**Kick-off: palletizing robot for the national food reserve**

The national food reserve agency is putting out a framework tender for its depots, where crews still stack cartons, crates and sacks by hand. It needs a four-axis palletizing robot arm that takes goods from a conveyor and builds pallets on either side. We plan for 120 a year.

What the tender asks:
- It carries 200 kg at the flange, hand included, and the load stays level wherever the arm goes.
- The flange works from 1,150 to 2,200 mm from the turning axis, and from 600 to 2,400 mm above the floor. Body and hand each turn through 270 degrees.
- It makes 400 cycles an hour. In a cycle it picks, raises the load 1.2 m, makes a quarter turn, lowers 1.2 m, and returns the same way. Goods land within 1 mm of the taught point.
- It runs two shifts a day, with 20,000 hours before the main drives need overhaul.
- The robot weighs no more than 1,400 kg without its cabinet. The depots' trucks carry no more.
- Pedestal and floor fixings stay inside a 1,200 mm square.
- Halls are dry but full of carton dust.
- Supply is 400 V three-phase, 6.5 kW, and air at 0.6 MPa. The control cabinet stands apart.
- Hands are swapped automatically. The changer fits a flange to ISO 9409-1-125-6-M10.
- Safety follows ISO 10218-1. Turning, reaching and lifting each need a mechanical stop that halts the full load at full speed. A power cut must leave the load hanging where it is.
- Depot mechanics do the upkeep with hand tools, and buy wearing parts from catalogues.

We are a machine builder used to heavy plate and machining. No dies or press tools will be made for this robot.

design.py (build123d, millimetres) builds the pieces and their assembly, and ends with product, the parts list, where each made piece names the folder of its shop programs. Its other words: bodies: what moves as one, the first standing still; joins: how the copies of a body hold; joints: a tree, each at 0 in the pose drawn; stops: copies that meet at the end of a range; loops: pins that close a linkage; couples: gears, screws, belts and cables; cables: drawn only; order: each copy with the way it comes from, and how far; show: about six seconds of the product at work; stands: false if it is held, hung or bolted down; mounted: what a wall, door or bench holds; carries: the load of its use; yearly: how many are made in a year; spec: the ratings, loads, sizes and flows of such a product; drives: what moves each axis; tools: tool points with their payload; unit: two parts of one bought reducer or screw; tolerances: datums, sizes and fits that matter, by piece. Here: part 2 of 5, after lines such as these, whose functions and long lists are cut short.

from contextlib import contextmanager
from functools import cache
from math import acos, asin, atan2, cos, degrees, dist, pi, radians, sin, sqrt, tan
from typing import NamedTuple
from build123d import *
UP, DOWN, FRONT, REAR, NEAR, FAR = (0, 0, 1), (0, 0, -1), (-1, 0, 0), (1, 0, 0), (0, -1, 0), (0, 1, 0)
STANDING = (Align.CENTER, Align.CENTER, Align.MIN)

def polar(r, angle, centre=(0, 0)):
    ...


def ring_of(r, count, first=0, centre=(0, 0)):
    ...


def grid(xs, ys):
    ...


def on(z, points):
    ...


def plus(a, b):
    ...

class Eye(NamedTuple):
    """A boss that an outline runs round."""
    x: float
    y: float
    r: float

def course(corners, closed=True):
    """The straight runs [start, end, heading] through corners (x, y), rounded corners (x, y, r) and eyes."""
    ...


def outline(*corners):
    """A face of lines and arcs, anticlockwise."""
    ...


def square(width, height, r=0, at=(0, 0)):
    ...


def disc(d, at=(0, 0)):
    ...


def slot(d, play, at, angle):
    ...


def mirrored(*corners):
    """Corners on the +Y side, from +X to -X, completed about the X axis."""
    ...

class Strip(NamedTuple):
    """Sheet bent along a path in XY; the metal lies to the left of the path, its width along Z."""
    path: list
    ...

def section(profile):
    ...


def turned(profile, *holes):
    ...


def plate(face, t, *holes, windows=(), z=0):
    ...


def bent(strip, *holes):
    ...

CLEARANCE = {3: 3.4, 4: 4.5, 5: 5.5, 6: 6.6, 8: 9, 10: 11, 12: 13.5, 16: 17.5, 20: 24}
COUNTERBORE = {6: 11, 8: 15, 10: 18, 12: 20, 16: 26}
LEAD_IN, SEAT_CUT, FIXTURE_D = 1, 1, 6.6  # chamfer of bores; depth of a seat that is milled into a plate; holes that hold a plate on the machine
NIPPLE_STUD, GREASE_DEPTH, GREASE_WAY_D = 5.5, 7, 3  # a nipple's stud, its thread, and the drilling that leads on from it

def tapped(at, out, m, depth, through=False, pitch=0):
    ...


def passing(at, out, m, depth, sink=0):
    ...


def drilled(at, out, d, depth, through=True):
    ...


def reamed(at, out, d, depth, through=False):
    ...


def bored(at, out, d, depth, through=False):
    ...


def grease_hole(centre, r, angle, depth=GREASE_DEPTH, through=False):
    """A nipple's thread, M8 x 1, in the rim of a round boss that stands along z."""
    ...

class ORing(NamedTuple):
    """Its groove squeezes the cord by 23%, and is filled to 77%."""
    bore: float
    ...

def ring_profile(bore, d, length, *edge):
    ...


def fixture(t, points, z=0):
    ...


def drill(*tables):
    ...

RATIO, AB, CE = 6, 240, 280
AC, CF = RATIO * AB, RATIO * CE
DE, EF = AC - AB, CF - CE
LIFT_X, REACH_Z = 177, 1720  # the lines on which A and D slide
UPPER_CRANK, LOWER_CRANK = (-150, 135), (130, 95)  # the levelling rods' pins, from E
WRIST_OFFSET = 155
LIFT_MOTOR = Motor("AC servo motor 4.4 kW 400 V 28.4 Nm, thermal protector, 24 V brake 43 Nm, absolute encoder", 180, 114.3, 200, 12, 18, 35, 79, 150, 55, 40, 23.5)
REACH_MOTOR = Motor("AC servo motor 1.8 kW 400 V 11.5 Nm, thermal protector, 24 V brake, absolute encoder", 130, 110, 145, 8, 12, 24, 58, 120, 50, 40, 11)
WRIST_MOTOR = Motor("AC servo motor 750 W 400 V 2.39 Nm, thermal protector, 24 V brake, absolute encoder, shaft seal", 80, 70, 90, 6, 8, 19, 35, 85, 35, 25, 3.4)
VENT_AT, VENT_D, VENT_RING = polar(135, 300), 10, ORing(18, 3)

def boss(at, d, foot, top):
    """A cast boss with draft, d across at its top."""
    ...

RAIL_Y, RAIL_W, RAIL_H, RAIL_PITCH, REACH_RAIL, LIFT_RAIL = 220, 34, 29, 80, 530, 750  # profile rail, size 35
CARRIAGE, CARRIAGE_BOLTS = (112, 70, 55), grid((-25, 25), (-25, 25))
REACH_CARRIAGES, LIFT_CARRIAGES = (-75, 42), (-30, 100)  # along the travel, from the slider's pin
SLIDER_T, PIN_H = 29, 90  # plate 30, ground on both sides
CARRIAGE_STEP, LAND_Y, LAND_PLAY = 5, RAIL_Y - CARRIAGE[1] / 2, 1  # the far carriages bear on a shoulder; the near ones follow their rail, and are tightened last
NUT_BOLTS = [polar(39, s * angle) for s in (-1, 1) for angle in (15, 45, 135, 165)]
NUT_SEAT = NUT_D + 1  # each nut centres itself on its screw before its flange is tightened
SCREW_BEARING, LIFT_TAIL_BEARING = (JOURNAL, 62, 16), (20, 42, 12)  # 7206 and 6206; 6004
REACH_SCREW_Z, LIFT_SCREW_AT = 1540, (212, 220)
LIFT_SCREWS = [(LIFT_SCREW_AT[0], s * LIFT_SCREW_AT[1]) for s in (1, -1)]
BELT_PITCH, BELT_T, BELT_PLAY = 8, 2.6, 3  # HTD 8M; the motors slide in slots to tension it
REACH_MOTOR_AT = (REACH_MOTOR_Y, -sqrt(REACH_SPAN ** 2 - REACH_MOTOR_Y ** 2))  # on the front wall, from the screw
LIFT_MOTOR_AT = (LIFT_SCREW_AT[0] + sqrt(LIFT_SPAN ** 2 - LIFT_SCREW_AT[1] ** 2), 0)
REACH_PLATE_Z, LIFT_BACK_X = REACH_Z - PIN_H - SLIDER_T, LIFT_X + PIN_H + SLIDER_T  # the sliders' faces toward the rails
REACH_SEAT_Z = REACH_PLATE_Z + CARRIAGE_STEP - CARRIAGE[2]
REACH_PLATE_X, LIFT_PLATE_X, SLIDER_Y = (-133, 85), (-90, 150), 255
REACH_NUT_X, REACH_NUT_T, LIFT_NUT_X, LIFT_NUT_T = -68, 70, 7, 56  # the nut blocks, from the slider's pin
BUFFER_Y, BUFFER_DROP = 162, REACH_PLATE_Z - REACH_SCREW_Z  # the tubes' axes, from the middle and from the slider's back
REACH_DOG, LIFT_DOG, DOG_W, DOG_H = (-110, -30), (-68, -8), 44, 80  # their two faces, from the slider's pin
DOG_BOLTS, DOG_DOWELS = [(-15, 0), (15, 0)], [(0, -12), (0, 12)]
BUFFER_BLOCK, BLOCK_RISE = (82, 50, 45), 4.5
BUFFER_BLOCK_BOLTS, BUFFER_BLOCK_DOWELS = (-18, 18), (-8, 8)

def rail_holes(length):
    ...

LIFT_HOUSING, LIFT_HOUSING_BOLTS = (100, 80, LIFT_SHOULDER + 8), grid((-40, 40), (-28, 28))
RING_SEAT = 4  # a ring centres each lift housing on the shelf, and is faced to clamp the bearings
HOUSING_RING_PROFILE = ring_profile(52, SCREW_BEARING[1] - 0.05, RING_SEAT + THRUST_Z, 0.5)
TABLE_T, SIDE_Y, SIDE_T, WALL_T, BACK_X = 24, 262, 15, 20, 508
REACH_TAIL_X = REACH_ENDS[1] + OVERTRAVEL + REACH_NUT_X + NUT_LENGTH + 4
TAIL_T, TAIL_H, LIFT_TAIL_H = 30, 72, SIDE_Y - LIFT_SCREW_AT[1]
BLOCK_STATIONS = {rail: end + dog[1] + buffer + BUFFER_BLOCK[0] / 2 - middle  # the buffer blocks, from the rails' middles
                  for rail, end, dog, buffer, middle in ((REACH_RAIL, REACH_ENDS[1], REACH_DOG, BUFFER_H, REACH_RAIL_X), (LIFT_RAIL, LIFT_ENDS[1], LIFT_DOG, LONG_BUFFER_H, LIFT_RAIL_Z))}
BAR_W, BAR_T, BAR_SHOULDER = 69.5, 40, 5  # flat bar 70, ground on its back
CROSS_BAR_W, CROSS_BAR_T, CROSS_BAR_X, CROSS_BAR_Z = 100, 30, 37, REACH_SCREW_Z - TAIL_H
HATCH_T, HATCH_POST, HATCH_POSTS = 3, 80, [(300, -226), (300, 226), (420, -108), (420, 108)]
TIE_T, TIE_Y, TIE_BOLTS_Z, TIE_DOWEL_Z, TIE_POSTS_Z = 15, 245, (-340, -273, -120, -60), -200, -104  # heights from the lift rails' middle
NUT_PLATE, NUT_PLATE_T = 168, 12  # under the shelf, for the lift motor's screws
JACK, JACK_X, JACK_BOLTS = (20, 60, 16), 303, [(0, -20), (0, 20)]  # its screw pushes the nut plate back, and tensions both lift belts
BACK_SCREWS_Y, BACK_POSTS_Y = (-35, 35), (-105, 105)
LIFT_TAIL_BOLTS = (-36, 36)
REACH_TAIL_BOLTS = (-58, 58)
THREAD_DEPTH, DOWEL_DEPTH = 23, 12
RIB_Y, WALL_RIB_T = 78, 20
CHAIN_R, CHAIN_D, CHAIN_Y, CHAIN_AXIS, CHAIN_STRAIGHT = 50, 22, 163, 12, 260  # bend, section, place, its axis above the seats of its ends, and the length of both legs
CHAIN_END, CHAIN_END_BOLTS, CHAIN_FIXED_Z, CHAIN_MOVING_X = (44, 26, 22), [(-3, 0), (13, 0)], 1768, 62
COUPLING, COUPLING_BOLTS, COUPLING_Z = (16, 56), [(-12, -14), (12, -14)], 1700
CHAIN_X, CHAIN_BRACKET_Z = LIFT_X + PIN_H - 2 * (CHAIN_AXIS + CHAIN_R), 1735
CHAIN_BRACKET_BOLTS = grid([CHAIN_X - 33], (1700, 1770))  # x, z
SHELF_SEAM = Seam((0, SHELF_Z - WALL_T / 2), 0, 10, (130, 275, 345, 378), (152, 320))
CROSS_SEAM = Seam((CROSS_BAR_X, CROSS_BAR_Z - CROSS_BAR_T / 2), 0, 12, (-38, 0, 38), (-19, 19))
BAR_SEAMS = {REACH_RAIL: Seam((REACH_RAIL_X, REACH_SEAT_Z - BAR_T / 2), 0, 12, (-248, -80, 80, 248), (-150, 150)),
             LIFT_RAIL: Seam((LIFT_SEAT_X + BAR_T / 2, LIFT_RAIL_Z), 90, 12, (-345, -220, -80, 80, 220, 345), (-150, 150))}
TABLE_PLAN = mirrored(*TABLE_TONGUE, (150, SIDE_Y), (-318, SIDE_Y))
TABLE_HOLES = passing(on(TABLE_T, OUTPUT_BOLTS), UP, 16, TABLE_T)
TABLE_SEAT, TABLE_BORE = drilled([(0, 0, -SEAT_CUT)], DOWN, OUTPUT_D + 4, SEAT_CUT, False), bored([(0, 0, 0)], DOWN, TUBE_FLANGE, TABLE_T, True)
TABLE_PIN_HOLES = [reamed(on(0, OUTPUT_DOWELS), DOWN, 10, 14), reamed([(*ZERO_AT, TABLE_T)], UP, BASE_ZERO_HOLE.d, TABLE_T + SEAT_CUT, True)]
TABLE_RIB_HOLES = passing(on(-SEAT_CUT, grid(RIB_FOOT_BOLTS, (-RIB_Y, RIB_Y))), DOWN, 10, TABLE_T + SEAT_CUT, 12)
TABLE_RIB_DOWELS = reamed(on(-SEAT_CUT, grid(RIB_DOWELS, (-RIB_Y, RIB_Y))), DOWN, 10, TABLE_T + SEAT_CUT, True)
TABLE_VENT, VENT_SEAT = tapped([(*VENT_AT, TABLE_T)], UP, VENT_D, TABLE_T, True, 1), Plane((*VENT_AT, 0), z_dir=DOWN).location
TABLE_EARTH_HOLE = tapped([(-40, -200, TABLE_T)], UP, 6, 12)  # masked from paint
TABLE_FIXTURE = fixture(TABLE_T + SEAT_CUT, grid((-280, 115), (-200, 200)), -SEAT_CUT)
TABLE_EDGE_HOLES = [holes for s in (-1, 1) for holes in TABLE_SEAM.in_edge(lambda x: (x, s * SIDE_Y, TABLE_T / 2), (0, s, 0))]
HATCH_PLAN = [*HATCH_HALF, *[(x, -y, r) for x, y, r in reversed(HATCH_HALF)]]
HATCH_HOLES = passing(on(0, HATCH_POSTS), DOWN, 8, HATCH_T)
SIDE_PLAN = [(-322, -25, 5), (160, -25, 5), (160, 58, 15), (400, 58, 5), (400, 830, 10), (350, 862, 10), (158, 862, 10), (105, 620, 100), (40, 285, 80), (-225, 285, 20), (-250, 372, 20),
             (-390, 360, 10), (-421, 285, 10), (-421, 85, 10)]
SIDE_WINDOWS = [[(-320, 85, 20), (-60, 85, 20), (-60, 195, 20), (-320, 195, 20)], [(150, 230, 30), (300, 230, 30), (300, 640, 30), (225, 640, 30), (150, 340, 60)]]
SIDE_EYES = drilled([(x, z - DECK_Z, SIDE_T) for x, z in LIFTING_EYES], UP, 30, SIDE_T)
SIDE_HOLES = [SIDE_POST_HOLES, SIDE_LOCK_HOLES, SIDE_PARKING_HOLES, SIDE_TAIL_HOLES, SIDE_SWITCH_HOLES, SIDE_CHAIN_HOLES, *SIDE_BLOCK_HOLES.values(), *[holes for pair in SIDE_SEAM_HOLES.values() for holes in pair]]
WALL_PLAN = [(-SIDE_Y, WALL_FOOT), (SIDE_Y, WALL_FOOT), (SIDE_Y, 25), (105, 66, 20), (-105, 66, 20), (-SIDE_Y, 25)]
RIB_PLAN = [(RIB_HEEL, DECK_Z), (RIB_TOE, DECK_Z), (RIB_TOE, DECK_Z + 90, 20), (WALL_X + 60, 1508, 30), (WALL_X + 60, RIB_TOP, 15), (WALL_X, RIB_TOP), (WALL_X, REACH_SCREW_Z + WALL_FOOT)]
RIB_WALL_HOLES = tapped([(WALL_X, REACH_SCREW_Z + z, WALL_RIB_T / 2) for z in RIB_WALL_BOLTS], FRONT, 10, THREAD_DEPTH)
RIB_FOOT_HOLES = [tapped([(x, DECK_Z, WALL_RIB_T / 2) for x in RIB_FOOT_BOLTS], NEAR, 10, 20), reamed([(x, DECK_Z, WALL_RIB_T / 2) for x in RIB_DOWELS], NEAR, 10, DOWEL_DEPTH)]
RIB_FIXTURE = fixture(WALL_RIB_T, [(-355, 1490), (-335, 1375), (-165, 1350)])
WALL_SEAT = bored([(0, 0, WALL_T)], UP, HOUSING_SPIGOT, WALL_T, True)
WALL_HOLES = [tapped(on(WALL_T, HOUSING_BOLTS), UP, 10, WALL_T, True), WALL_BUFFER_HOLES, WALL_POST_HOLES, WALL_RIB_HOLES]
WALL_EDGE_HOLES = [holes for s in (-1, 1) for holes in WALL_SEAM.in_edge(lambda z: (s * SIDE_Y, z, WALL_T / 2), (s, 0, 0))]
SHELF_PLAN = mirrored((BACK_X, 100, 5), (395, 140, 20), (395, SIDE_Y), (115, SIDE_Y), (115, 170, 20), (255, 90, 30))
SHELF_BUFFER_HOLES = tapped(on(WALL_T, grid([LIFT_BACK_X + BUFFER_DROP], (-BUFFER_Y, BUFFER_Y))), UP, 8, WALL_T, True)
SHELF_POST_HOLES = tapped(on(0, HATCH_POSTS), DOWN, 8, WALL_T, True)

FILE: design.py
SHELF_SEATS = [drilled(on(WALL_T, LIFT_SCREWS), UP, HOUSING_RING_PROFILE[0][0], WALL_T), bored(on(WALL_T, LIFT_SCREWS), UP, SCREW_BEARING[1], RING_SEAT)]
SHELF_HOLES = [tapped(on(WALL_T, [plus(screw, p) for screw in LIFT_SCREWS for p in LIFT_HOUSING_BOLTS]), UP, 10, WALL_T, True), SHELF_BUFFER_HOLES, SHELF_POST_HOLES,
               tapped(on(0, [plus((JACK_X, 0), p) for p in JACK_BOLTS]), DOWN, 8, WALL_T, True)]
SHELF_BACK_HOLES = tapped([(BACK_X, y, WALL_T / 2) for y in BACK_SCREWS_Y], REAR, 8, 18)
SHELF_EDGE_HOLES = [holes for s in (-1, 1) for holes in SHELF_SEAM.in_edge(lambda x: (x, s * SIDE_Y, WALL_T / 2), (0, s, 0))]
NUT_PLATE_HOLES = tapped(on(NUT_PLATE_T, LIFT_MOTOR.bolts()), UP, LIFT_MOTOR.bolt, NUT_PLATE_T, True)
JACK_HOLES, JACK_THREAD = passing(on(0, JACK_BOLTS), DOWN, 8, JACK[2]), tapped([(-JACK[0] / 2, 0, JACK[2] / 2)], FRONT, 8, JACK[0], True)
CROSS_BAR_HOLES = [tapped([(REACH_TAIL_X + TAIL_T / 2 - CROSS_BAR_X, y, 0) for y in REACH_TAIL_BOLTS], UP, 12, CROSS_BAR_T, True),
                   *[holes for s in (-1, 1) for holes in CROSS_SEAM.in_edge(lambda x: (x, s * SIDE_Y, -CROSS_BAR_T / 2), (0, s, 0))]]
CROSS_BAR_FIXTURE = fixture(CROSS_BAR_T, grid((-35, 35), (-200, 200)), -CROSS_BAR_T)
BAR_INSIDE = SIDE_Y - RAIL_Y - BAR_W
BAR_DOWEL_HOLES = {rail: reamed([(s * x, BAR_INSIDE, z - BAR_T / 2) for s in (-1, 1) for z in BUFFER_BLOCK_DOWELS], NEAR, 10, 14) for rail, x in BLOCK_STATIONS.items()}
BAR_HOLES = {length: [tapped(on(0, rail_holes(length)), UP, 8, 17), *seam.in_edge(lambda x: (x, SIDE_Y - RAIL_Y, -BAR_T / 2), FAR), BAR_DOWEL_HOLES[length],
                      passing([(s * BLOCK_STATIONS[length] + x, SIDE_Y - RAIL_Y, -BAR_T / 2) for s in (-1, 1) for x in BUFFER_BLOCK_BOLTS], FAR, 16, BAR_W)]
             for length, seam in BAR_SEAMS.items()}
BUFFER_BLOCK_HOLES = [tapped([(x, 0, 0) for x in BUFFER_BLOCK_BOLTS], FAR, 16, 30), reamed([(0, 0, z) for z in BUFFER_BLOCK_DOWELS], FAR, 10, DOWEL_DEPTH)]
BUFFER_SEATS = [tapped([(s * BUFFER_BLOCK[0] / 2, BUFFER_Y - SIDE_Y + BAR_W, REACH_SCREW_Z - REACH_SEAT_Z + BAR_T / 2)], (s, 0, 0), 8, 12) for s in (1, -1)]  # one serves on either side
CHAIN_BRACKET = Strip([(CHAIN_X, CHAIN_Y - 17), (CHAIN_X, SIDE_Y, 10), (CHAIN_X - 48, SIDE_Y)], 5, 116)
CHAIN_BRACKET_HOLES = passing([(x, SIDE_Y - CHAIN_BRACKET.t, z - CHAIN_BRACKET_Z) for x, z in CHAIN_BRACKET_BOLTS], NEAR, 6, CHAIN_BRACKET.t)
CHAIN_BRACKET_SEATS = tapped([(CHAIN_X, CHAIN_Y - y, z + x - CHAIN_BRACKET_Z) for z, bolts in ((CHAIN_FIXED_Z, CHAIN_END_BOLTS), (COUPLING_Z, COUPLING_BOLTS)) for x, y in bolts],
                             REAR, 4, CHAIN_BRACKET.t, True)
BAR_TIE_HOLES = [tapped([(s * z, 0, -BAR_T) for s in (-1, 1) for z in TIE_BOLTS_Z], DOWN, 12, THREAD_DEPTH), reamed([(s * TIE_DOWEL_Z, 0, -BAR_T) for s in (-1, 1)], DOWN, 10, DOWEL_DEPTH)]
# The tie is a portal over the lift motor, notched for the rear arm. It takes the 3.7 kN m that rack the rails if one screw carries alone.
TIE_HALF = [(165, -355, 5), (TIE_Y, -355, 5), (TIE_Y, -42, 5), (145, -42, 10), (118, -80, 15)]
TIE_PLAN = [(165, -128, 25), *TIE_HALF, *[(-y, z, r) for y, z, r in reversed(TIE_HALF)], (-165, -128, 25)]
TIE_HOLES = passing(on(TIE_T, grid((-RAIL_Y, RAIL_Y), TIE_BOLTS_Z)), UP, 12, TIE_T)
TIE_DOWEL_HOLES = reamed(on(TIE_T, grid((-RAIL_Y, RAIL_Y), [TIE_DOWEL_Z])), UP, 10, TIE_T, True)
TIE_POST_HOLES = tapped(on(TIE_T, grid(BACK_POSTS_Y, [TIE_POSTS_Z])), UP, 8, TIE_T, True)


def motor_slots(motor, at, way):
    return [slot(round(motor.spigot + 1), BELT_PLAY, at, way), *[slot(CLEARANCE[motor.bolt], BELT_PLAY, p, way) for p in motor.bolts(at)]]


def heading(start, end):
    return degrees(atan2(end[1] - start[1], end[0] - start[0]))


def make_turntable():
    with BuildPart() as table:
        add(plate(outline(*TABLE_PLAN), TABLE_T + SEAT_CUT, z=-SEAT_CUT))
        drill(TABLE_SEAT, TABLE_BORE, TABLE_HOLES, *TABLE_PIN_HOLES, *TABLE_EDGE_HOLES, TABLE_RIB_HOLES, TABLE_RIB_DOWELS, TABLE_VENT, TABLE_EARTH_HOLE, TABLE_FIXTURE)
        add(VENT_SEAT * VENT_RING.face_groove(), mode=Mode.SUBTRACT)
    return table.part


def make_hatch():
    return plate(outline(*HATCH_PLAN), HATCH_T, HATCH_HOLES)


def make_side_plate():
    return plate(outline(*SIDE_PLAN), SIDE_T, *SIDE_HOLES, SIDE_EYES, windows=[outline(*window) for window in SIDE_WINDOWS])


def wall_slots():
    return motor_slots(REACH_MOTOR, REACH_MOTOR_AT, heading((0, 0), REACH_MOTOR_AT))


def make_front_wall():
    return plate(outline(*WALL_PLAN), WALL_T, WALL_SEAT, *WALL_HOLES, *WALL_EDGE_HOLES, windows=wall_slots())


def make_wall_rib():
    return plate(outline(*RIB_PLAN), WALL_RIB_T, RIB_WALL_HOLES, *RIB_FOOT_HOLES, RIB_FIXTURE)


def shelf_slots():
    return motor_slots(LIFT_MOTOR, LIFT_MOTOR_AT, 0)


def make_shelf():
    return plate(outline(*SHELF_PLAN), WALL_T, *SHELF_SEATS, *SHELF_HOLES, SHELF_BACK_HOLES, *SHELF_EDGE_HOLES, windows=shelf_slots())


def nut_plate_shapes():
    return square(NUT_PLATE, NUT_PLATE, 10), disc(80)


def make_nut_plate():
    face, window = nut_plate_shapes()
    return plate(face, NUT_PLATE_T, NUT_PLATE_HOLES, windows=[window])


def make_jack_block():
    return plate(square(*JACK[:2]), JACK[2], JACK_HOLES, JACK_THREAD)


def make_cross_bar():
    return plate(square(CROSS_BAR_W, 2 * SIDE_Y), CROSS_BAR_T, *CROSS_BAR_HOLES, CROSS_BAR_FIXTURE, z=-CROSS_BAR_T)


def rail_bar(length, *holes):
    """Flat bar with the rail's seat on z = 0 and its reference shoulder on +y."""
    back = SIDE_Y - RAIL_Y
    with BuildPart() as bar:
        with BuildSketch(Plane.YZ):
            Polygon((back - BAR_W, -BAR_T), (back, -BAR_T), (back, BAR_SHOULDER), (RAIL_W / 2, BAR_SHOULDER), (RAIL_W / 2, 0), (back - BAR_W, 0), align=None)
        extrude(amount=length / 2, both=True)
        drill(*BAR_HOLES[length], *holes)
    return bar.part


def make_reach_bar():
    return rail_bar(REACH_RAIL)


def make_lift_bar():
    return rail_bar(LIFT_RAIL, *BAR_TIE_HOLES)


def make_buffer_block():
    length, width, height = BUFFER_BLOCK
    return plate(square(length, width, at=(0, -width / 2)), height, *BUFFER_BLOCK_HOLES, *BUFFER_SEATS, z=BLOCK_RISE - height / 2)


def make_chain_bracket():
    return bent(CHAIN_BRACKET, CHAIN_BRACKET_HOLES, CHAIN_BRACKET_SEATS)


def make_tie_plate():
    return plate(outline(*TIE_PLAN), TIE_T, TIE_HOLES, TIE_DOWEL_HOLES, TIE_POST_HOLES)


# The tail bearings float in plain bores, so that the screws can grow; the blocks take no thrust, and their feet are milled to suit the rails.
TAIL_BORE, LIFT_TAIL_BORE = [bored([(0, 0, 0)], DOWN, size[1], TAIL_T, True) for size in (SCREW_BEARING, LIFT_TAIL_BEARING)]
TAIL_FOOT = 24
REACH_TAIL_PLAN = [(-72, -TAIL_H), (72, -TAIL_H), (72, TAIL_FOOT - TAIL_H), (42, TAIL_FOOT - TAIL_H, 6), Eye(0, 0, 42), (-42, TAIL_FOOT - TAIL_H, 6), (-72, TAIL_FOOT - TAIL_H)]
REACH_TAIL_HOLES = passing([(x, TAIL_FOOT - TAIL_H, TAIL_T / 2) for x in REACH_TAIL_BOLTS], FAR, 12, TAIL_FOOT)
# The lift screws' tail blocks are narrow, as the lower levelling rod swings past the near one.
LIFT_TAIL_PLAN = [(-50, -30, 15), (50, -30, 15), (50, LIFT_TAIL_H), (-50, LIFT_TAIL_H)]
LIFT_TAIL_HOLES = tapped([(x, LIFT_TAIL_H, TAIL_T / 2) for x in LIFT_TAIL_BOLTS], FAR, 12, THREAD_DEPTH)


def make_reach_tail_block():
    return plate(outline(*REACH_TAIL_PLAN), TAIL_T, TAIL_BORE, REACH_TAIL_HOLES)


def make_lift_tail_block():
    return plate(outline(*LIFT_TAIL_PLAN), TAIL_T, LIFT_TAIL_BORE, LIFT_TAIL_HOLES)


# ---------------------------------------------------------------- main pivots: one pin, two taper bearings, two seals, two cups

PIVOT_BEARING, PIVOT_SEAL, HUB_BORE = (45, 75, 20), (55, 75, 7), 65  # 32009
BLOCK_SEAL = (55, 63, 5)  # on the inner side of a pivot block
CAGE_ROOM = (52, 67, 4)  # the 32009's mounting sizes: this ring before its small face stays free for the cage
PIVOT_SEAT = PIVOT_BEARING[1] - 0.03  # N7
HUB_Y, SEAT_DEPTH, FORK_Y, BOSS_Y = 70, 28, 75, 115
CUP_D, CUP_FLANGE, CUP_FLANGE_T, PIN_Y, CUP_SEAT_Y = 65, 85, 8, 97, 106.5
CUP_PRESS, CUP_SHIM_T = 0.08, 0.5  # the cups are pressed into the forks; a shim under each flange is picked to fill what the preload leaves
BEARING_Y = HUB_Y - SEAT_DEPTH + PIVOT_BEARING[2]  # the bearings' outer faces
LINK_Y = 30
LINK_BEARING_Y = LINK_Y - SEAT_DEPTH + PIVOT_BEARING[2]
CUP_Y = BOSS_Y + CUP_FLANGE_T
TRIANGLE_BEARING, TRIANGLE_SEAL, TRIANGLE_Y, TRIANGLE_HUB_Y, TRIANGLE_BEARING_Y = (35, 62, 18), (45, 62, 7), (130, 148), (124.5, 175), (132, 155)  # 32007
TRUNNION_Y = TRIANGLE_BEARING_Y[1] + TRIANGLE_BEARING[2]

SHIM_T = 1  # the screws draw the cups onto shims on the pin's ends, which are picked to set the bearings' preload
PIN_END = PIN_Y - SHIM_T
PIN_PROFILE = [(0, -PIN_END), (PIVOT_BEARING[0] - 0.02, -PIN_END, 1), (PIVOT_BEARING[0] - 0.02, PIN_END, 1), (0, PIN_END)]
PIN_HOLES = [tapped([(0, 0, s * PIN_END)], (0, 0, s), 16, 36) for s in (1, -1)]
CUP_BORE = PIVOT_BEARING[0] + 0.02  # pressing the cup in closes it to 45
CUP_SLEEVE = [(CLEARANCE[16], PIN_Y), (CUP_BORE, PIN_Y), (CUP_BORE, BEARING_Y, 0.5), (PIVOT_SEAL[0], BEARING_Y, 1), (PIVOT_SEAL[0], FORK_Y - 2),
              (CUP_D + CUP_PRESS, FORK_Y - 2, 1), (CUP_D + CUP_PRESS, BOSS_Y + CUP_SHIM_T), (CUP_FLANGE, BOSS_Y + CUP_SHIM_T, 0.5), (CUP_FLANGE, CUP_Y, 2)]
CUP_PROFILE = [*CUP_SLEEVE, (COUNTERBORE[16], CUP_Y, 0.5), (COUNTERBORE[16], CUP_SEAT_Y), (CLEARANCE[16], CUP_SEAT_Y)]
TRUNNION_PROFILE = [*CUP_SLEEVE, (TRIANGLE_SEAL[0], CUP_Y), (TRIANGLE_SEAL[0], TRIANGLE_BEARING_Y[0], 0.5), (TRIANGLE_BEARING[0], TRIANGLE_BEARING_Y[0]),
                    (TRIANGLE_BEARING[0], TRUNNION_Y - SHIM_T, 1), (CLEARANCE[16], TRUNNION_Y - SHIM_T)]


def spacer_profile(length, necks=0):
    """Spacers lie between inner rings, and are faced to suit the bearings. An end in a pivot block has a neck that passes under the cage."""
    corners, (neck, _, room) = ring_profile(PIVOT_BEARING[0] + 0.1, PIVOT_SEAL[0], length, 0.5), CAGE_ROOM
    lower = [(neck, 0, 0.5), (neck, room), (PIVOT_SEAL[0], room, 0.5)] if necks > 1 else [corners[1]]
    upper = [(PIVOT_SEAL[0], length - room, 0.5), (neck, length - room), (neck, length, 0.5)] if necks else [corners[2]]
    return [corners[0], *lower, *upper, corners[3]]


SHORT_SPACER_PROFILE = spacer_profile(HUB_Y - SEAT_DEPTH - LINK_BEARING_Y, necks=1)
LONG_SPACER_PROFILE = spacer_profile(BEARING_Y - LINK_BEARING_Y)
FOOT_SPACER_PROFILE = spacer_profile(2 * (HUB_Y - SEAT_DEPTH), necks=2)
THRUST_WASHER_T = 8
THRUST_WASHER_PROFILE = ring_profile(CLEARANCE[16], 44, THRUST_WASHER_T, 0.5)


def make_pivot_pin():
    return turned(PIN_PROFILE, *PIN_HOLES)


def make_pivot_cup():
    return turned(CUP_PROFILE)


def make_elbow_trunnion():
    return turned(TRUNNION_PROFILE)


def make_short_spacer():
    return turned(SHORT_SPACER_PROFILE)


def make_long_spacer():
    return turned(LONG_SPACER_PROFILE)


def make_foot_spacer():
    return turned(FOOT_SPACER_PROFILE)


def make_thrust_washer():
    return turned(THRUST_WASHER_PROFILE)


def bearing_seats(points, half):
    """Two bearing seats and the shoulder between them, in a hub from z = -half to half."""
    return [drilled(on(half, points), UP, HUB_BORE, 2 * half), *[bored(on(s * half, points), (0, 0, s), PIVOT_SEAT, SEAT_DEPTH) for s in (1, -1)]]


def fork_bores(*xs):
    """Both cheeks are bored in line, in one pass."""
    return [bored([(x, 0, s * BOSS_Y) for x in xs], (0, 0, s), CUP_D, BOSS_Y - FORK_Y, True) for s in (1, -1)]


# ---------------------------------------------------------------- sliders: X along the travel, Z away from the rails

BLOCK_T, BLOCK_R, BLOCK_FOOT, BLOCK_FOOT_T, BLOCK_BOLT_X = 37, 50, 78, 22, 65
BLOCK_BACK_BOLTS = (-26, 26)  # the slew works each pivot block to and fro: besides the M12 in its toes, two M16 hold it from behind the plate
BLOCK_Y = HUB_Y - BLOCK_T / 2
ROD_END_W, ROD_PIN_D, UPPER_ROD_Y, LOWER_ROD_Y = 25, 20, 95, 167.5
POST_T, POST_BOLTS = 25, (5, 65)
POST_Y = LOWER_ROD_Y - ROD_END_W / 2 - POST_T
REACH_NUT_BOLTS, REACH_NUT_DOWELS = grid((14, 56), (-86, 86)), grid([35], (-86, 86))  # four M12 grip 35 kN; the two pins alone would carry the thrust
LIFT_NUT_BOLTS, LIFT_NUT_FRONT, LIFT_NUT_HALF = grid((10, 46), (-24, 24)), -46, 40
LIFT_NUT_REACH = LIFT_X + PIN_H - LIFT_SCREW_AT[0]
REACH_NUT_DROP = REACH_PLATE_Z - REACH_SCREW_Z
LIFT_NUT_DOWELS = [(13, -9), (13, 9)]

BLOCK_PLAN = [(-BLOCK_FOOT, -PIN_H), (BLOCK_FOOT, -PIN_H), (BLOCK_FOOT, BLOCK_FOOT_T - PIN_H), (BLOCK_R, BLOCK_FOOT_T - PIN_H, 5), Eye(0, 0, BLOCK_R),
              (-BLOCK_R, BLOCK_FOOT_T - PIN_H, 5), (-BLOCK_FOOT, BLOCK_FOOT_T - PIN_H)]
BLOCK_BORES = [bored([(0, 0, BLOCK_T)], UP, PIVOT_SEAT, SEAT_DEPTH), bored([(0, 0, BLOCK_SEAL[2])], UP, BLOCK_SEAL[1], BLOCK_SEAL[2], True)]
BLOCK_CAGE_ROOM = drilled([(0, 0, BLOCK_T - SEAT_DEPTH)], UP, *CAGE_ROOM[1:], False)
BLOCK_HOLES = passing([(s * BLOCK_BOLT_X, BLOCK_FOOT_T - PIN_H, BLOCK_T / 2) for s in (-1, 1)], FAR, 12, BLOCK_FOOT_T)
BLOCK_BACK_HOLES = tapped([(x, -PIN_H, BLOCK_T / 2) for x in BLOCK_BACK_BOLTS], NEAR, 16, 27)
BLOCK_DOWEL = reamed([(0, -PIN_H, BLOCK_T / 2)], NEAR, 10, 14)
BLOCK_GREASE_Z = BLOCK_T - PIVOT_SEAL[2] - 1  # between bearing and seal
BLOCK_GREASE = grease_hole((0, 0, BLOCK_GREASE_Z), BLOCK_R, 90)
BLOCK_GREASE_WAY = drilled([(0, BLOCK_R - BLOCK_GREASE.drilled_to, BLOCK_GREASE_Z)], FAR, GREASE_WAY_D, 4)
SLIDER_BLOCK_HOLES = [tapped(on(SLIDER_T, grid((-BLOCK_BOLT_X, BLOCK_BOLT_X), (-BLOCK_Y, BLOCK_Y))), UP, 12, SLIDER_T, True),
                      reamed(on(SLIDER_T, grid([0], (-BLOCK_Y, BLOCK_Y))), UP, 10, 12)]
SLIDER_BACK_BOLTS = on(0, grid(BLOCK_BACK_BOLTS, (-BLOCK_Y, BLOCK_Y)))
REACH_PLATE_BACK_HOLES = passing(SLIDER_BACK_BOLTS, DOWN, 16, SLIDER_T, 17)  # sunk, as the nut block lies under two of them
LIFT_PLATE_BACK_HOLES = passing(SLIDER_BACK_BOLTS, DOWN, 16, SLIDER_T)
SLIDER_FIXTURE = fixture(SLIDER_T, grid((-55, 15), (-110, 110)))


def carriage_holes(carriages):
    return passing(on(SLIDER_T, [plus(c, p) for c in grid(carriages, (-RAIL_Y, RAIL_Y)) for p in CARRIAGE_BOLTS]), UP, 8, SLIDER_T, 10)


def dog_holes(faces):
    dogs = grid([sum(faces) / 2], (-BUFFER_Y, BUFFER_Y))
    return [passing(on(SLIDER_T, [plus(dog, p) for dog in dogs for p in DOG_BOLTS]), UP, 16, SLIDER_T, 17), reamed(on(0, [plus(dog, p) for dog in dogs for p in DOG_DOWELS]), DOWN, 10, DOWEL_DEPTH)]


REACH_PLATE_PLAN = mirrored((REACH_PLATE_X[1], SLIDER_Y, 10), (REACH_PLATE_X[0], SLIDER_Y, 10), (REACH_PLATE_X[0], 125, 10), (-80, 125, 10))  # notched for the front arm
REACH_CARRIAGE_HOLES = carriage_holes(REACH_CARRIAGES)
REACH_PLATE_NUT_HOLES = [passing(on(SLIDER_T, [(REACH_NUT_X + x, y) for x, y in REACH_NUT_BOLTS]), UP, 12, SLIDER_T, 13),
                         reamed(on(0, [(REACH_NUT_X + x, y) for x, y in REACH_NUT_DOWELS]), DOWN, 10, DOWEL_DEPTH)]
REACH_DOG_HOLES, LIFT_DOG_HOLES = dog_holes(REACH_DOG), dog_holes(LIFT_DOG)
REACH_PLATE_POST_HOLES = passing([(x, -POST_Y - POST_T / 2, 0) for x in POST_BOLTS], DOWN, 12, SLIDER_T)
LIFT_PLATE_PLAN = mirrored((BLOCK_FOOT, 72, 4), (28, 72, 10), (28, 128, 10), (LIFT_PLATE_X[1], 128, 10), (LIFT_PLATE_X[1], SLIDER_Y, 10), (LIFT_PLATE_X[0], SLIDER_Y, 10))
LIFT_CARRIAGE_HOLES = carriage_holes(LIFT_CARRIAGES)
CLIP_SCREW = 11  # a cable clip's screw, from its cable
LIFT_CLIPS = grid([-85], (88, 22))  # they lead the encoder's cable from the chain, under the far pivot block, to the middle
LIFT_CABLE_HOLES = tapped(on(SLIDER_T, [*[plus((CHAIN_MOVING_X, CHAIN_Y), p) for p in CHAIN_END_BOLTS], *[(x + CLIP_SCREW, y) for x, y in LIFT_CLIPS]]), UP, 4, 10)
LIFT_PLATE_NUT_HOLES = [passing(on(CARRIAGE_STEP, [(LIFT_NUT_X + x, screw[1] + y) for screw in LIFT_SCREWS for x, y in LIFT_NUT_BOLTS]), DOWN, 10, SLIDER_T - CARRIAGE_STEP, 11),
                        reamed(on(SLIDER_T, [(LIFT_NUT_X + x, screw[1] + y) for screw in LIFT_SCREWS for x, y in LIFT_NUT_DOWELS]), UP, 10, 12)]
REACH_NUT_PLAN = [(-52, -48, 15), (52, -48, 15), (100, 22, 10), (100, REACH_NUT_DROP), (-100, REACH_NUT_DROP), (-100, 22, 10)]
REACH_NUT_FACE_HOLES = [bored([(0, 0, 0)], DOWN, NUT_SEAT, REACH_NUT_T, True), tapped(on(0, NUT_BOLTS), DOWN, 8, 19)]
REACH_NUT_TOP_HOLES = tapped([(y, REACH_NUT_DROP, x) for x, y in REACH_NUT_BOLTS], FAR, 12, THREAD_DEPTH)
REACH_NUT_DOWEL_HOLES = reamed([(y, REACH_NUT_DROP, x) for x, y in REACH_NUT_DOWELS], FAR, 10, DOWEL_DEPTH)
LIFT_NUT_BEVEL = 20  # the lower rod's pin passes here
LIFT_NUT_PLAN = mirrored((LIFT_NUT_REACH, LIFT_NUT_HALF), (LIFT_NUT_FRONT + LIFT_NUT_BEVEL, LIFT_NUT_HALF), (LIFT_NUT_FRONT, LIFT_NUT_HALF - LIFT_NUT_BEVEL))
LIFT_NUT_FACE_HOLES = [bored([(0, 0, LIFT_NUT_T)], UP, NUT_SEAT, LIFT_NUT_T, True), tapped(on(LIFT_NUT_T, NUT_BOLTS), UP, 8, 19)]
LIFT_NUT_SEAT_HOLES = tapped([(LIFT_NUT_REACH, y, x) for x, y in LIFT_NUT_BOLTS], REAR, 10, 15)
LIFT_NUT_DOWEL_HOLES = reamed([(LIFT_NUT_REACH, y, x) for x, y in LIFT_NUT_DOWELS], REAR, 10, 14)
POST_PIN = (LOWER_CRANK[0], LOWER_CRANK[1] + PIN_H)
POST_PLAN = [(-40, 0), (REACH_PLATE_X[1], 0), Eye(*POST_PIN, 28), (55, 62, 40), (-40, 26, 8)]
POST_PIN_HOLE = reamed([(*POST_PIN, POST_T)], UP, ROD_PIN_D, POST_T, True)
POST_HOLES = tapped([(x, 0, POST_T / 2) for x in POST_BOLTS], NEAR, 12, 24)

def make_pivot_block():
    return plate(outline(*BLOCK_PLAN), BLOCK_T, *BLOCK_BORES, BLOCK_CAGE_ROOM, BLOCK_HOLES, BLOCK_BACK_HOLES, BLOCK_DOWEL, BLOCK_GREASE, BLOCK_GREASE_WAY)


def slider_plate(plan, *holes):
    with BuildPart() as slider:
        add(plate(outline(*plan), SLIDER_T, *holes, *SLIDER_BLOCK_HOLES, SLIDER_FIXTURE))
        with Locations([(0, LAND_Y + 50), (0, LAND_PLAY - LAND_Y - 50)]):
            Box(400, 100, CARRIAGE_STEP, align=STANDING, mode=Mode.SUBTRACT)
    return slider.part


def make_reach_plate():
    return slider_plate(REACH_PLATE_PLAN, REACH_CARRIAGE_HOLES, *REACH_PLATE_NUT_HOLES, REACH_PLATE_POST_HOLES, *REACH_DOG_HOLES, REACH_PLATE_BACK_HOLES)


def make_lift_plate():
    return slider_plate(LIFT_PLATE_PLAN, LIFT_CARRIAGE_HOLES, *LIFT_PLATE_NUT_HOLES, *LIFT_DOG_HOLES, LIFT_CABLE_HOLES, LIFT_PLATE_BACK_HOLES)


def make_reach_nut_block():
    return plate(outline(*REACH_NUT_PLAN), REACH_NUT_T, *REACH_NUT_FACE_HOLES, REACH_NUT_TOP_HOLES, REACH_NUT_DOWEL_HOLES)


def make_lift_nut_block():
    return plate(outline(*LIFT_NUT_PLAN), LIFT_NUT_T, *LIFT_NUT_FACE_HOLES, LIFT_NUT_SEAT_HOLES, LIFT_NUT_DOWEL_HOLES)


def make_rod_post():
    return plate(outline(*POST_PLAN), POST_T, POST_PIN_HOLE, POST_HOLES)


# ---------------------------------------------------------------- arms: X along the link, Z along its pins

ARM_Y, ARM_EDGE, CHEEK_Y, ROOM_Y, BOSS_D, DRAFT = 100, 12, 112, 86, 96, 1.5
CHEEK_T = 15
FRONT_ARM_PLAN = [Eye(0, 0, 72), (560, -72, 900), (960, -61, 900), Eye(DE, 0, 80), (1100, 142, 40), (700, 78, 900), (400, 70, 600), (190, 98, 200)]
FRONT_ARM_CHEEKS = [[Eye(0, 0, 57), (350, -56, 26), (350, 56, 26), (190, 80, 150)], [(850, -46, 50), (965, -44, 400), Eye(DE, 0, 64), (1095, 124, 26), (850, 82, 50)]]
FRONT_ARM_ROOM = [(60, -58), (560, -58, 900), (960, -47, 900), (1050, -54), (1000, 112), (700, 64, 900), (400, 56, 600), (190, 84, 190), (60, 66)]
# In a fork each wall ends in half an ellipse that runs out into both cheeks: the x of its apex, of its run-out and of the fork's open end, and its span in y
FRONT_ARM_FORKS = [(200, 50, -150, (-125, 0)), (160, 10, -150, (0, 125)), (920, 1070, 1360, (-125, 0)), (845, 995, 1360, (0, 175))]
REAR_ARM_PLAN = [Eye(0, 0, 56), (620, -95, 900), (1100, -74, 900), Eye(AC, 0, 80), (1120, 60, 900), Eye(AB, 0, 62)]
REAR_ARM_CHEEKS = [[Eye(0, 0, 42), (440, -68, 30), (440, 46, 30)], [Eye(AC, 0, 64), (1270, 52, 25), (1270, -60, 25)]]
REAR_ARM_ROOM = [(100, -48), (620, -81, 900), (1100, -60, 900), (1380, -65), (1380, 62), (1120, 46, 900), (100, 48)]
REAR_ARM_FORKS = [(175, 85, -130, (-120, -20)), (430, 280, -130, (-20, 120)), (1320, 1380, 1600, (-130, 0)), (1150, 1300, 1600, (0, 130))]
OUTLET_AT, OUTLET_Y, OUTLET_D = (1190, -36), 104, 50  # the wrist encoder's conduit leaves the rear arm here, behind the lower rod's sweep
FRONT_ARM_BORES, REAR_ARM_BORES = fork_bores(0, DE), fork_bores(0, AB, AC)
OUTLET_HOLE = tapped([(*OUTLET_AT, OUTLET_Y)], UP, 32, OUTLET_Y - ROOM_Y, True, 1.5)
ROOM_WAY = heading(REAR_ARM_ROOM[0], REAR_ARM_ROOM[1])
ARM_COUPLING_SEAT = Plane((*polar(90, ROOM_WAY, REAR_ARM_ROOM[0]), -48), x_dir=(*polar(1, ROOM_WAY), 0), z_dir=(*polar(1, ROOM_WAY + 90), 0)).location  # inside the fork
ARM_COUPLING_HOLES = tapped([tuple((ARM_COUPLING_SEAT * Pos(*p)).position) for p in COUPLING_BOLTS], tuple(Plane(ARM_COUPLING_SEAT).z_dir), 4, 8)
LINK_PLAN = [Eye(0, 0, BLOCK_R), (75, -32, 60), (CE - 75, -32, 60), Eye(CE, 0, BLOCK_R), (CE - 75, 32, 60), (75, 32, 60)]
LINK_BORES = bearing_seats([(0, 0), (CE, 0)], LINK_Y)
LINK_GREASE = [grease_hole((x, 0, 0), BLOCK_R, 90) for x in (0, CE)]
LINK_GREASE_WAYS = drilled([(x, BLOCK_R - LINK_GREASE[0].drilled_to, 0) for x in (0, CE)], FAR, GREASE_WAY_D, 9)


def arm_body(plan, cheeks, pins):
    """The outside of a cast arm, parted in its middle plane: box, raised cheeks, round bosses."""
    with BuildPart() as arm:
        extrude(outline(*plan), ARM_Y, taper=DRAFT)
        fillet(arm.edges().group_by(Axis.Z)[-1], ARM_EDGE)
        for cheek in cheeks:
            extrude(Pos(0, 0, ARM_Y - 2) * outline(*cheek), CHEEK_Y - ARM_Y + 2, taper=20)
        fillet(arm.edges().group_by(Axis.Z)[-1], 5)
        with Locations([(x, 0, ARM_Y - 2) for x in pins]):
            Cone(BOSS_D / 2, BOSS_D / 2 - 3, BOSS_Y - ARM_Y + 2, align=STANDING)
        mirror(about=Plane.XY)
    return arm.part


def arm_room(room, forks, cheeks, pins):
    """What the core leaves free: the hollow, both forks and a recess behind each cheek, less the bosses."""
    with BuildPart() as core:
        extrude(outline(*room), ROOM_Y, both=True)
        fillet(core.edges().filter_by(lambda e: abs(e.center().Z) > ROOM_Y - 1), 6)
        for apex, run_out, end, (y0, y1) in forks:
            with BuildSketch(Plane.XZ.offset(-y1)):
                with Locations((run_out, 0)):
                    Ellipse(abs(apex - run_out), ROOM_Y)
                with Locations(((run_out + end) / 2, 0)):
                    Rectangle(abs(end - run_out), 2 * ROOM_Y)
            extrude(amount=y1 - y0)
        extrude([Face(outline(*cheek).outer_wire().offset_2d(-CHEEK_T)) for cheek in cheeks], CHEEK_Y - CHEEK_T, both=True)
        for turn in (0, 180):
            with Locations([Pos(x, 0) * Rot(turn, 0, 0) * Pos(0, 0, FORK_Y) for x in pins]):
                Cone(BOSS_D / 2 - 3, BOSS_D / 2, CHEEK_Y - CHEEK_T - FORK_Y, align=STANDING, mode=Mode.SUBTRACT)
    return core.part


@cache
def front_arm_casting():
    return arm_body(FRONT_ARM_PLAN, FRONT_ARM_CHEEKS, (0, DE)), arm_room(FRONT_ARM_ROOM, FRONT_ARM_FORKS, FRONT_ARM_CHEEKS, (0, DE))


@cache
def rear_arm_casting():
    with BuildPart() as arm:
        add(arm_body(REAR_ARM_PLAN, REAR_ARM_CHEEKS, (0, AB, AC)))
        with Locations((*OUTLET_AT, ARM_Y - 6)):
            Cone(OUTLET_D / 2 + 2, OUTLET_D / 2, OUTLET_Y - ARM_Y + 6, align=STANDING)
    return arm.part, arm_room(REAR_ARM_ROOM, REAR_ARM_FORKS, REAR_ARM_CHEEKS, (0, AB, AC))


def hollow_arm(body, room, *holes):
    with BuildPart() as arm:
        add(body)
        add(room, mode=Mode.SUBTRACT)
        drill(*holes)
    return arm.part


def make_front_arm():
    return hollow_arm(*front_arm_casting(), *FRONT_ARM_BORES)


def make_rear_arm():
    return hollow_arm(*rear_arm_casting(), *REAR_ARM_BORES, OUTLET_HOLE, ARM_COUPLING_HOLES)


def make_short_link():
    with BuildPart() as link:
        extrude(outline(*LINK_PLAN), LINK_Y, both=True)
        drill(*LINK_BORES, *LINK_GREASE, LINK_GREASE_WAYS)
    return link.part


# The forearm is a welded box; its origin is pin F.
FOREARM_Y, FOREARM_T, FOREARM_R, RIDGE, HUB_D = 67, 5, 60, (1502, 177, 15), 95
FOREARM_PLAN = [Eye(0, 0, FOREARM_R), Eye(CF, 0, FOREARM_R), RIDGE]
FOREARM_PINS = (0, EF, CF)
FOREARM_INLET, FOREARM_OUTLET, HOSE_Z = (1160, 50), 340, 24  # each conduit ends in a gland that grips it, and its cable
FOREARM_INLET_HOLE = tapped([(*FOREARM_INLET, FOREARM_T)], UP, 32, FOREARM_T, True, 1.5)
_, TAIL_RUN, TOP_RUN = course(FOREARM_PLAN)
TOP_SEAMS = polar(25, TAIL_RUN[2], TAIL_RUN[0]), polar(-25, TOP_RUN[2], TOP_RUN[1])
STRAP_W = 2 * (FOREARM_Y - FOREARM_T)
TOP_STRAP = Strip([TOP_SEAMS[0], RIDGE, TOP_SEAMS[1]], FOREARM_T, STRAP_W)
BOTTOM_STRAP = Strip([TOP_SEAMS[1], *FOREARM_PLAN[:2], TOP_SEAMS[0]], FOREARM_T, STRAP_W)
TOP_STRAP_HOLES = tapped([(*polar(-FOREARM_OUTLET, TOP_RUN[2], TOP_RUN[1]), z) for z in (-HOSE_Z, HOSE_Z)], (*polar(1, TOP_RUN[2] - 90), 0), 25, FOREARM_T, True, 1.5)
HUB_BORES = bearing_seats([(0, 0)], HUB_Y)
HUB_GREASE, HUB_TURNS = grease_hole((0, 0, 0), HUB_D / 2, -90, (HUB_D - HUB_BORE) / 2 + 1, True), (25, -25, -25)  # each hub's nipple looks at a hole in the bottom strap
BOTTOM_STRAP_HOLES = drilled([(x + (FOREARM_R - FOREARM_T) * tan(radians(turn)), -FOREARM_R, 0) for x, turn in zip(FOREARM_PINS, HUB_TURNS)], NEAR, 24, FOREARM_T)


def forearm_windows():
    return [disc(HUB_D + 0.4, (x, 0)) for x in FOREARM_PINS]


def make_forearm_side():
    return plate(outline(*FOREARM_PLAN), FOREARM_T, FOREARM_INLET_HOLE, windows=forearm_windows())


def make_top_strap():
    return bent(TOP_STRAP, TOP_STRAP_HOLES)


def make_bottom_strap():
    return bent(BOTTOM_STRAP, BOTTOM_STRAP_HOLES)


def make_forearm_hub():
    with BuildPart() as hub:
        Cylinder(HUB_D / 2, 2 * HUB_Y)
        drill(*HUB_BORES, HUB_GREASE)
    return hub.part


# ---------------------------------------------------------------- levelling linkage

ROD_D, ROD_WALL, ROD_END_R, ROD_NUT_X, PLUG_X, PLUG_COLLAR, PLUG_LENGTH = 35, 4, 25, 40, 50, 6, 40
ROD_PIN_GRIP, ROD_PIN_HEAD, ROD_PIN_FLATS, ROD_PIN_TIP, ROD_PIN_THREAD = 2 * ROD_END_W, (30, 6), 24, 10, (16, 1.5)
RELIEF_D, RELIEF_W, FLATS_Z = 13.6, 3, 1
ROD_BOSS_D, UPPER_BOSS_Y = 60, UPPER_ROD_Y + ROD_END_W / 2
# The rods carry 5.8 kN at rest and 14 kN at the drives' peak. In the steel post and the iron triangle each pin's head and nut clamp eye and ball together.
# The wrist's aluminium eye, pressed with 67 MPa at most, has a steel sleeve, and is shut in between that sleeve's flange and a washer, both larger than its bore
SLEEVE_D, SLEEVE_FLANGE, ROD_WASHER, WRIST_EYE_D, WRIST_EYE_Y = 40, (50, 4), (20.2, 50, 2), 64, 146
SLEEVE_LENGTH = WRIST_EYE_Y - UPPER_BOSS_Y - ROD_WASHER[2]
SLEEVE_PROFILE = [(ROD_PIN_D, -SLEEVE_LENGTH, 0.3), (SLEEVE_D + 0.06, -SLEEVE_LENGTH, 1), (SLEEVE_D + 0.06, 0), (SLEEVE_FLANGE[0], 0, 0.3), (*SLEEVE_FLANGE, 1), (ROD_PIN_D, SLEEVE_FLANGE[1], 0.5)]
WRIST_PIN_GRIP = SLEEVE_FLANGE[1] + SLEEVE_LENGTH + ROD_WASHER[2] + ROD_END_W
TRIANGLE_SEAT = TRIANGLE_BEARING[1] - 0.03  # N7
TRIANGLE_HUB_D, TRIANGLE_CAP_T, TRIANGLE_CAP_BOLTS = 80, 6, ring_of(35.5, 8, 22.5)
TRIANGLE_PLAN = [Eye(0, 0, 54), Eye(*LOWER_CRANK, 38), Eye(*UPPER_CRANK, 38)]
PLUG_PROFILE = [(0, 0), (ROD_D, 0, 0.5), (ROD_D, PLUG_COLLAR, 1), (ROD_D - 2 * ROD_WALL - 0.2, PLUG_COLLAR), (ROD_D - 2 * ROD_WALL - 0.2, PLUG_LENGTH, 0.5), (0, PLUG_LENGTH)]
PLUG_HOLE = tapped([(0, 0, 0)], DOWN, 20, PLUG_LENGTH, True, 1.5)  # right-hand at each rod's foot and left-hand at the triangle: turning the tube sets its length
SADDLE_AT, SADDLE_BOLTS = (-70, 125), [(0, -20), (0, -48)]
SADDLE_SEAT_HOLES = tapped(on(TRIANGLE_Y[1], [plus(SADDLE_AT, p) for p in SADDLE_BOLTS]), UP, 6, TRIANGLE_Y[1] - TRIANGLE_Y[0], True)
TRIANGLE_OUTER_HOLES = [drilled([(0, 0, TRIANGLE_HUB_Y[1])], UP, 54, TRIANGLE_HUB_Y[1] - TRIANGLE_HUB_Y[0]),
                        bored([(0, 0, TRIANGLE_HUB_Y[1])], UP, TRIANGLE_SEAT, TRIANGLE_HUB_Y[1] - TRIANGLE_BEARING_Y[1]),
                        tapped(on(TRIANGLE_HUB_Y[1], TRIANGLE_CAP_BOLTS), UP, 4, 13),
                        drilled([(*UPPER_CRANK, TRIANGLE_Y[1])], UP, 42, TRIANGLE_Y[1] - UPPER_BOSS_Y - ROD_END_W, False)]  # room for a socket on the pin's head
TRIANGLE_PIN_HOLES = [reamed([(*UPPER_CRANK, UPPER_BOSS_Y)], DOWN, ROD_PIN_D, ROD_END_W, True), reamed([(*LOWER_CRANK, POST_Y + POST_T)], UP, ROD_PIN_D, POST_T, True)]
TRIANGLE_INNER_SEAT = bored([(0, 0, TRIANGLE_HUB_Y[0])], DOWN, TRIANGLE_SEAT, TRIANGLE_BEARING_Y[0] + TRIANGLE_BEARING[2] - TRIANGLE_HUB_Y[0])
CAP_SPIGOT = TRIANGLE_HUB_Y[1] - TRUNNION_Y - 0.1  # keeps the outer ring in; the bearings are greased under the cap, whose bore is a filled gap round the thrust washer
TRIANGLE_CAP_PROFILE = [(45, 0, 0.5), (57, 0), (57, -CAP_SPIGOT), (61.8, -CAP_SPIGOT, 0.5), (61.8, 0), (TRIANGLE_HUB_D, 0, 0.5), (TRIANGLE_HUB_D, TRIANGLE_CAP_T, 1), (45, TRIANGLE_CAP_T, 0.5)]
TRIANGLE_CAP_HOLES = passing(on(TRIANGLE_CAP_T, TRIANGLE_CAP_BOLTS), UP, 4, TRIANGLE_CAP_T)


@cache
def triangle_casting():
    middle = sum(TRIANGLE_Y) / 2
    with BuildPart() as triangle:
        extrude(Pos(0, 0, middle) * outline(*TRIANGLE_PLAN), TRIANGLE_Y[1] - middle, taper=3)
        fillet(triangle.edges().group_by(Axis.Z)[-1], 5)
        mirror(about=Plane.XY.offset(middle))
        boss((0, 0), TRIANGLE_HUB_D, TRIANGLE_Y[1], TRIANGLE_HUB_Y[1])
        boss((0, 0), TRIANGLE_HUB_D, TRIANGLE_Y[0], TRIANGLE_HUB_Y[0])
        boss(UPPER_CRANK, ROD_BOSS_D, TRIANGLE_Y[0], UPPER_BOSS_Y)
        boss(LOWER_CRANK, ROD_BOSS_D, TRIANGLE_Y[1], POST_Y + POST_T)
    return triangle.part


def make_triangle():
    with BuildPart() as triangle:
        add(triangle_casting())
        drill(SADDLE_SEAT_HOLES, *TRIANGLE_OUTER_HOLES, *TRIANGLE_PIN_HOLES, TRIANGLE_INNER_SEAT)
    return triangle.part


def make_triangle_cap():
    return turned(TRIANGLE_CAP_PROFILE, TRIANGLE_CAP_HOLES)


def tube_length(centres):
    return centres - 2 * (PLUG_X + PLUG_COLLAR)


def rod_tube(centres):
    with BuildPart() as tube:
        with BuildSketch():
            Circle(ROD_D / 2)
            Circle(ROD_D / 2 - ROD_WALL, mode=Mode.SUBTRACT)
        extrude(amount=tube_length(centres))
    return tube.part


def make_lower_rod():
    return rod_tube(DE)


def make_upper_rod():
    return rod_tube(EF)


def make_rod_plug():
    return turned(PLUG_PROFILE, PLUG_HOLE)


def make_rod_sleeve():
    return turned(SLEEVE_PROFILE)


def rod_pin_hexagon():
    return outline(*ring_of(ROD_PIN_FLATS / sqrt(3), 6))


def rod_pin_profile(grip):
    thread, shank_d = ROD_PIN_THREAD[0], ROD_PIN_D - 0.03
    return [(0, -grip - ROD_PIN_TIP), (thread, -grip - ROD_PIN_TIP, 1), (thread, -grip), (RELIEF_D, -grip), (RELIEF_D, RELIEF_W - grip),
            (shank_d, RELIEF_W - grip, 0.5), (shank_d, 0), (ROD_PIN_HEAD[0], 0), (*ROD_PIN_HEAD, 1), (0, ROD_PIN_HEAD[1])]


def rod_pin(grip):
    with BuildPart() as pin:
        revolve(section(rod_pin_profile(grip)), Axis.Z)
        extrude(Pos(0, 0, FLATS_Z) * (disc(2 * ROD_PIN_HEAD[0]) - rod_pin_hexagon()), ROD_PIN_HEAD[1], dir=UP, mode=Mode.SUBTRACT)
    return pin.part


def make_rod_pin():
    return rod_pin(ROD_PIN_GRIP)


def make_wrist_rod_pin():
    return rod_pin(WRIST_PIN_GRIP)


# ---------------------------------------------------------------- wrist: origin at pin F, Y up, Z to the near side

WRIST_DECK, WRIST_UNDER, WRIST_FLANGE_D, WRIST_FLANGE_T, WRIST_DRUM, WRIST_CHEEK_Y = -58, -135, 256, 23, 188, (111, UPPER_BOSS_Y + ROD_END_W)
WRIST_RATIO, WRIST_CASE_D, WRIST_CASE_H, WRIST_PILOT, WRIST_OUTPUT_D, WRIST_REDUCER_H = 81, 222, 45, 188, 170, 57  # size 80E
WRIST_BOLTS, WRIST_OUTPUT_BOLTS = ring_of(102, 12, 15), ring_of(72, 6, 15)
WRIST_ROOM_D, WRIST_ROOM_TOP, WRIST_GREASE_Y = 150, -84, -96  # the grease room
WRIST_MOTOR_RING, WRIST_CASE_RING, WRIST_RING_Z = ORing(75, 1.5), ORing(185, 2), 5
NEAR_CHEEK = [(-225, -76, 20), (-68, -76, 12), (-52, 40, 60), (-30, 196, 18), (-178, 190, 30), (-252, 100, 30), (-252, 5, 40)]
FAR_CHEEK = [(-225, -76, 20), (-68, -76, 12), (-52, 40, 60), (-72, 135, 20), (-138, 148, 25), (-175, 70, 60), (-240, -35, 25)]
ROD_RELIEF, ROD_RELIEF_T = [(-195, 75, 20), (0, 75), (0, 220), (-195, 220)], 5  # in the near cheek's inner face, where the upper rod and its locknut sweep
WRIST_LUG = [Eye(0, 0, 56), (-100, 70, 15), (-100, -64, 4)]
WRIST_DECK_PLAN = [(-258, -80, 6), (-60, -80, 6), (-60, WRIST_DECK, 4), (-258, WRIST_DECK, 4)]
WRIST_PAD = square(146, 110, 10, (-185, 0))  # under motor and hose bracket: X and Z
WRIST_PAD_Y = WRIST_DECK + 4
FLANGE_D, FLANGE_T, FLANGE_PILOT = 250, 30, 100
TOOL_BOLTS, TOOL_RECESS, TOOL_DOWEL = ring_of(62.5, 6), 80, polar(62.5, 30)  # ISO 9409-1-125-6-M10
OUTPUT_DOWEL, WRIST_ZERO = polar(72, 225), polar(118, 105)  # at the wrist's zero a gauge pin passes through the flange into the housing
BRACKET_BOLTS = [(-228, -35), (-228, 35)]
BRACKET_KNEE, BRACKET_TOP = (-392, 197), 285
BRACKET = Strip([(-322, BRACKET_TOP), (BRACKET_KNEE[0], BRACKET_TOP, 16), (*BRACKET_KNEE, 16), (-262, 48, 10), (-262, WRIST_PAD_Y, 16), (-212, WRIST_PAD_Y)], 6, 110)
GLAND_PLATE_X, GLAND_PLATE_Y = -199, 118  # it stands on the bracket's foot, and holds the motor's two hoses above the motor
GLAND_PLATE = Strip([(-244, WRIST_PAD_Y + BRACKET.t), (GLAND_PLATE_X, WRIST_PAD_Y + BRACKET.t, 10), (GLAND_PLATE_X, GLAND_PLATE_Y + 22)], 5, 92)
VALVES, VALVE_BOLTS = (140, 80, 34), [(-60, 0), (60, 0)]
VALVE_SEAT = Pos(*BRACKET_KNEE) * Rot(0, 0, course(BRACKET.path, False)[2][2]) * Pos(95, BRACKET.t) * Rot(-90, 0, 0)


def about_wrist(y, points):
    """Points round the wrist's axis, on the level y."""
    return [(x - WRIST_OFFSET, y, -z) for x, z in points]


WRIST_FORK_BORES = fork_bores(0)
WRIST_ROD_HOLE = bored([(*UPPER_CRANK, WRIST_EYE_Y)], UP, SLEEVE_D, WRIST_EYE_Y - WRIST_CHEEK_Y[0], True)
WRIST_GREASE_HOLES = [tapped(about_wrist(WRIST_GREASE_Y, [(s * WRIST_DRUM / 2, 0)]), (s, 0, 0), 8, (WRIST_DRUM - WRIST_ROOM_D) / 2 + 1, True, 1) for s in (-1, 1)]  # in and out
WRIST_UNDER_HOLES = [bored(about_wrist(WRIST_UNDER, [(0, 0)]), NEAR, WRIST_PILOT, 11), tapped(about_wrist(WRIST_UNDER, WRIST_BOLTS), NEAR, 8, WRIST_FLANGE_T + 2, True),
                     reamed(about_wrist(WRIST_UNDER, [WRIST_ZERO]), NEAR, 6, 12)]
WRIST_FIXTURE = drilled(about_wrist(WRIST_UNDER, grid((-116, 116), (-25, 25))), NEAR, FIXTURE_D, WRIST_FLANGE_T + 2)
WRIST_MOTOR_BORE = bored(about_wrist(WRIST_PAD_Y, [(0, 0)]), FAR, WRIST_MOTOR.spigot, WRIST_PAD_Y - WRIST_ROOM_TOP, True)
WRIST_TOP_HOLES = [tapped(about_wrist(WRIST_PAD_Y, WRIST_MOTOR.bolts()), FAR, 6, 15), tapped([(x, WRIST_PAD_Y, z) for x, z in BRACKET_BOLTS], FAR, 8, 16)]
BRACKET_HOLES = passing([(x, WRIST_PAD_Y + BRACKET.t, z) for x, z in BRACKET_BOLTS], FAR, 8, BRACKET.t)
BRACKET_VALVE_HOLES = tapped([tuple((VALVE_SEAT * Pos(*p)).position) for p in VALVE_BOLTS], tuple(Plane(VALVE_SEAT).z_dir), 5, BRACKET.t, True)
BRACKET_GLAND_HOLES = tapped([(-350, BRACKET_TOP, z) for z in (HOSE_Z, -HOSE_Z)], FAR, 32, BRACKET.t, True, 1.5)
GLAND_PLATE_HOLES = passing([(x, WRIST_PAD_Y + BRACKET.t + GLAND_PLATE.t, z) for x, z in BRACKET_BOLTS], FAR, 8, GLAND_PLATE.t)
GLAND_PLATE_SEATS = tapped([(GLAND_PLATE_X, GLAND_PLATE_Y, z) for z in (-HOSE_Z, HOSE_Z)], REAR, 25, GLAND_PLATE.t, True, 1.5)
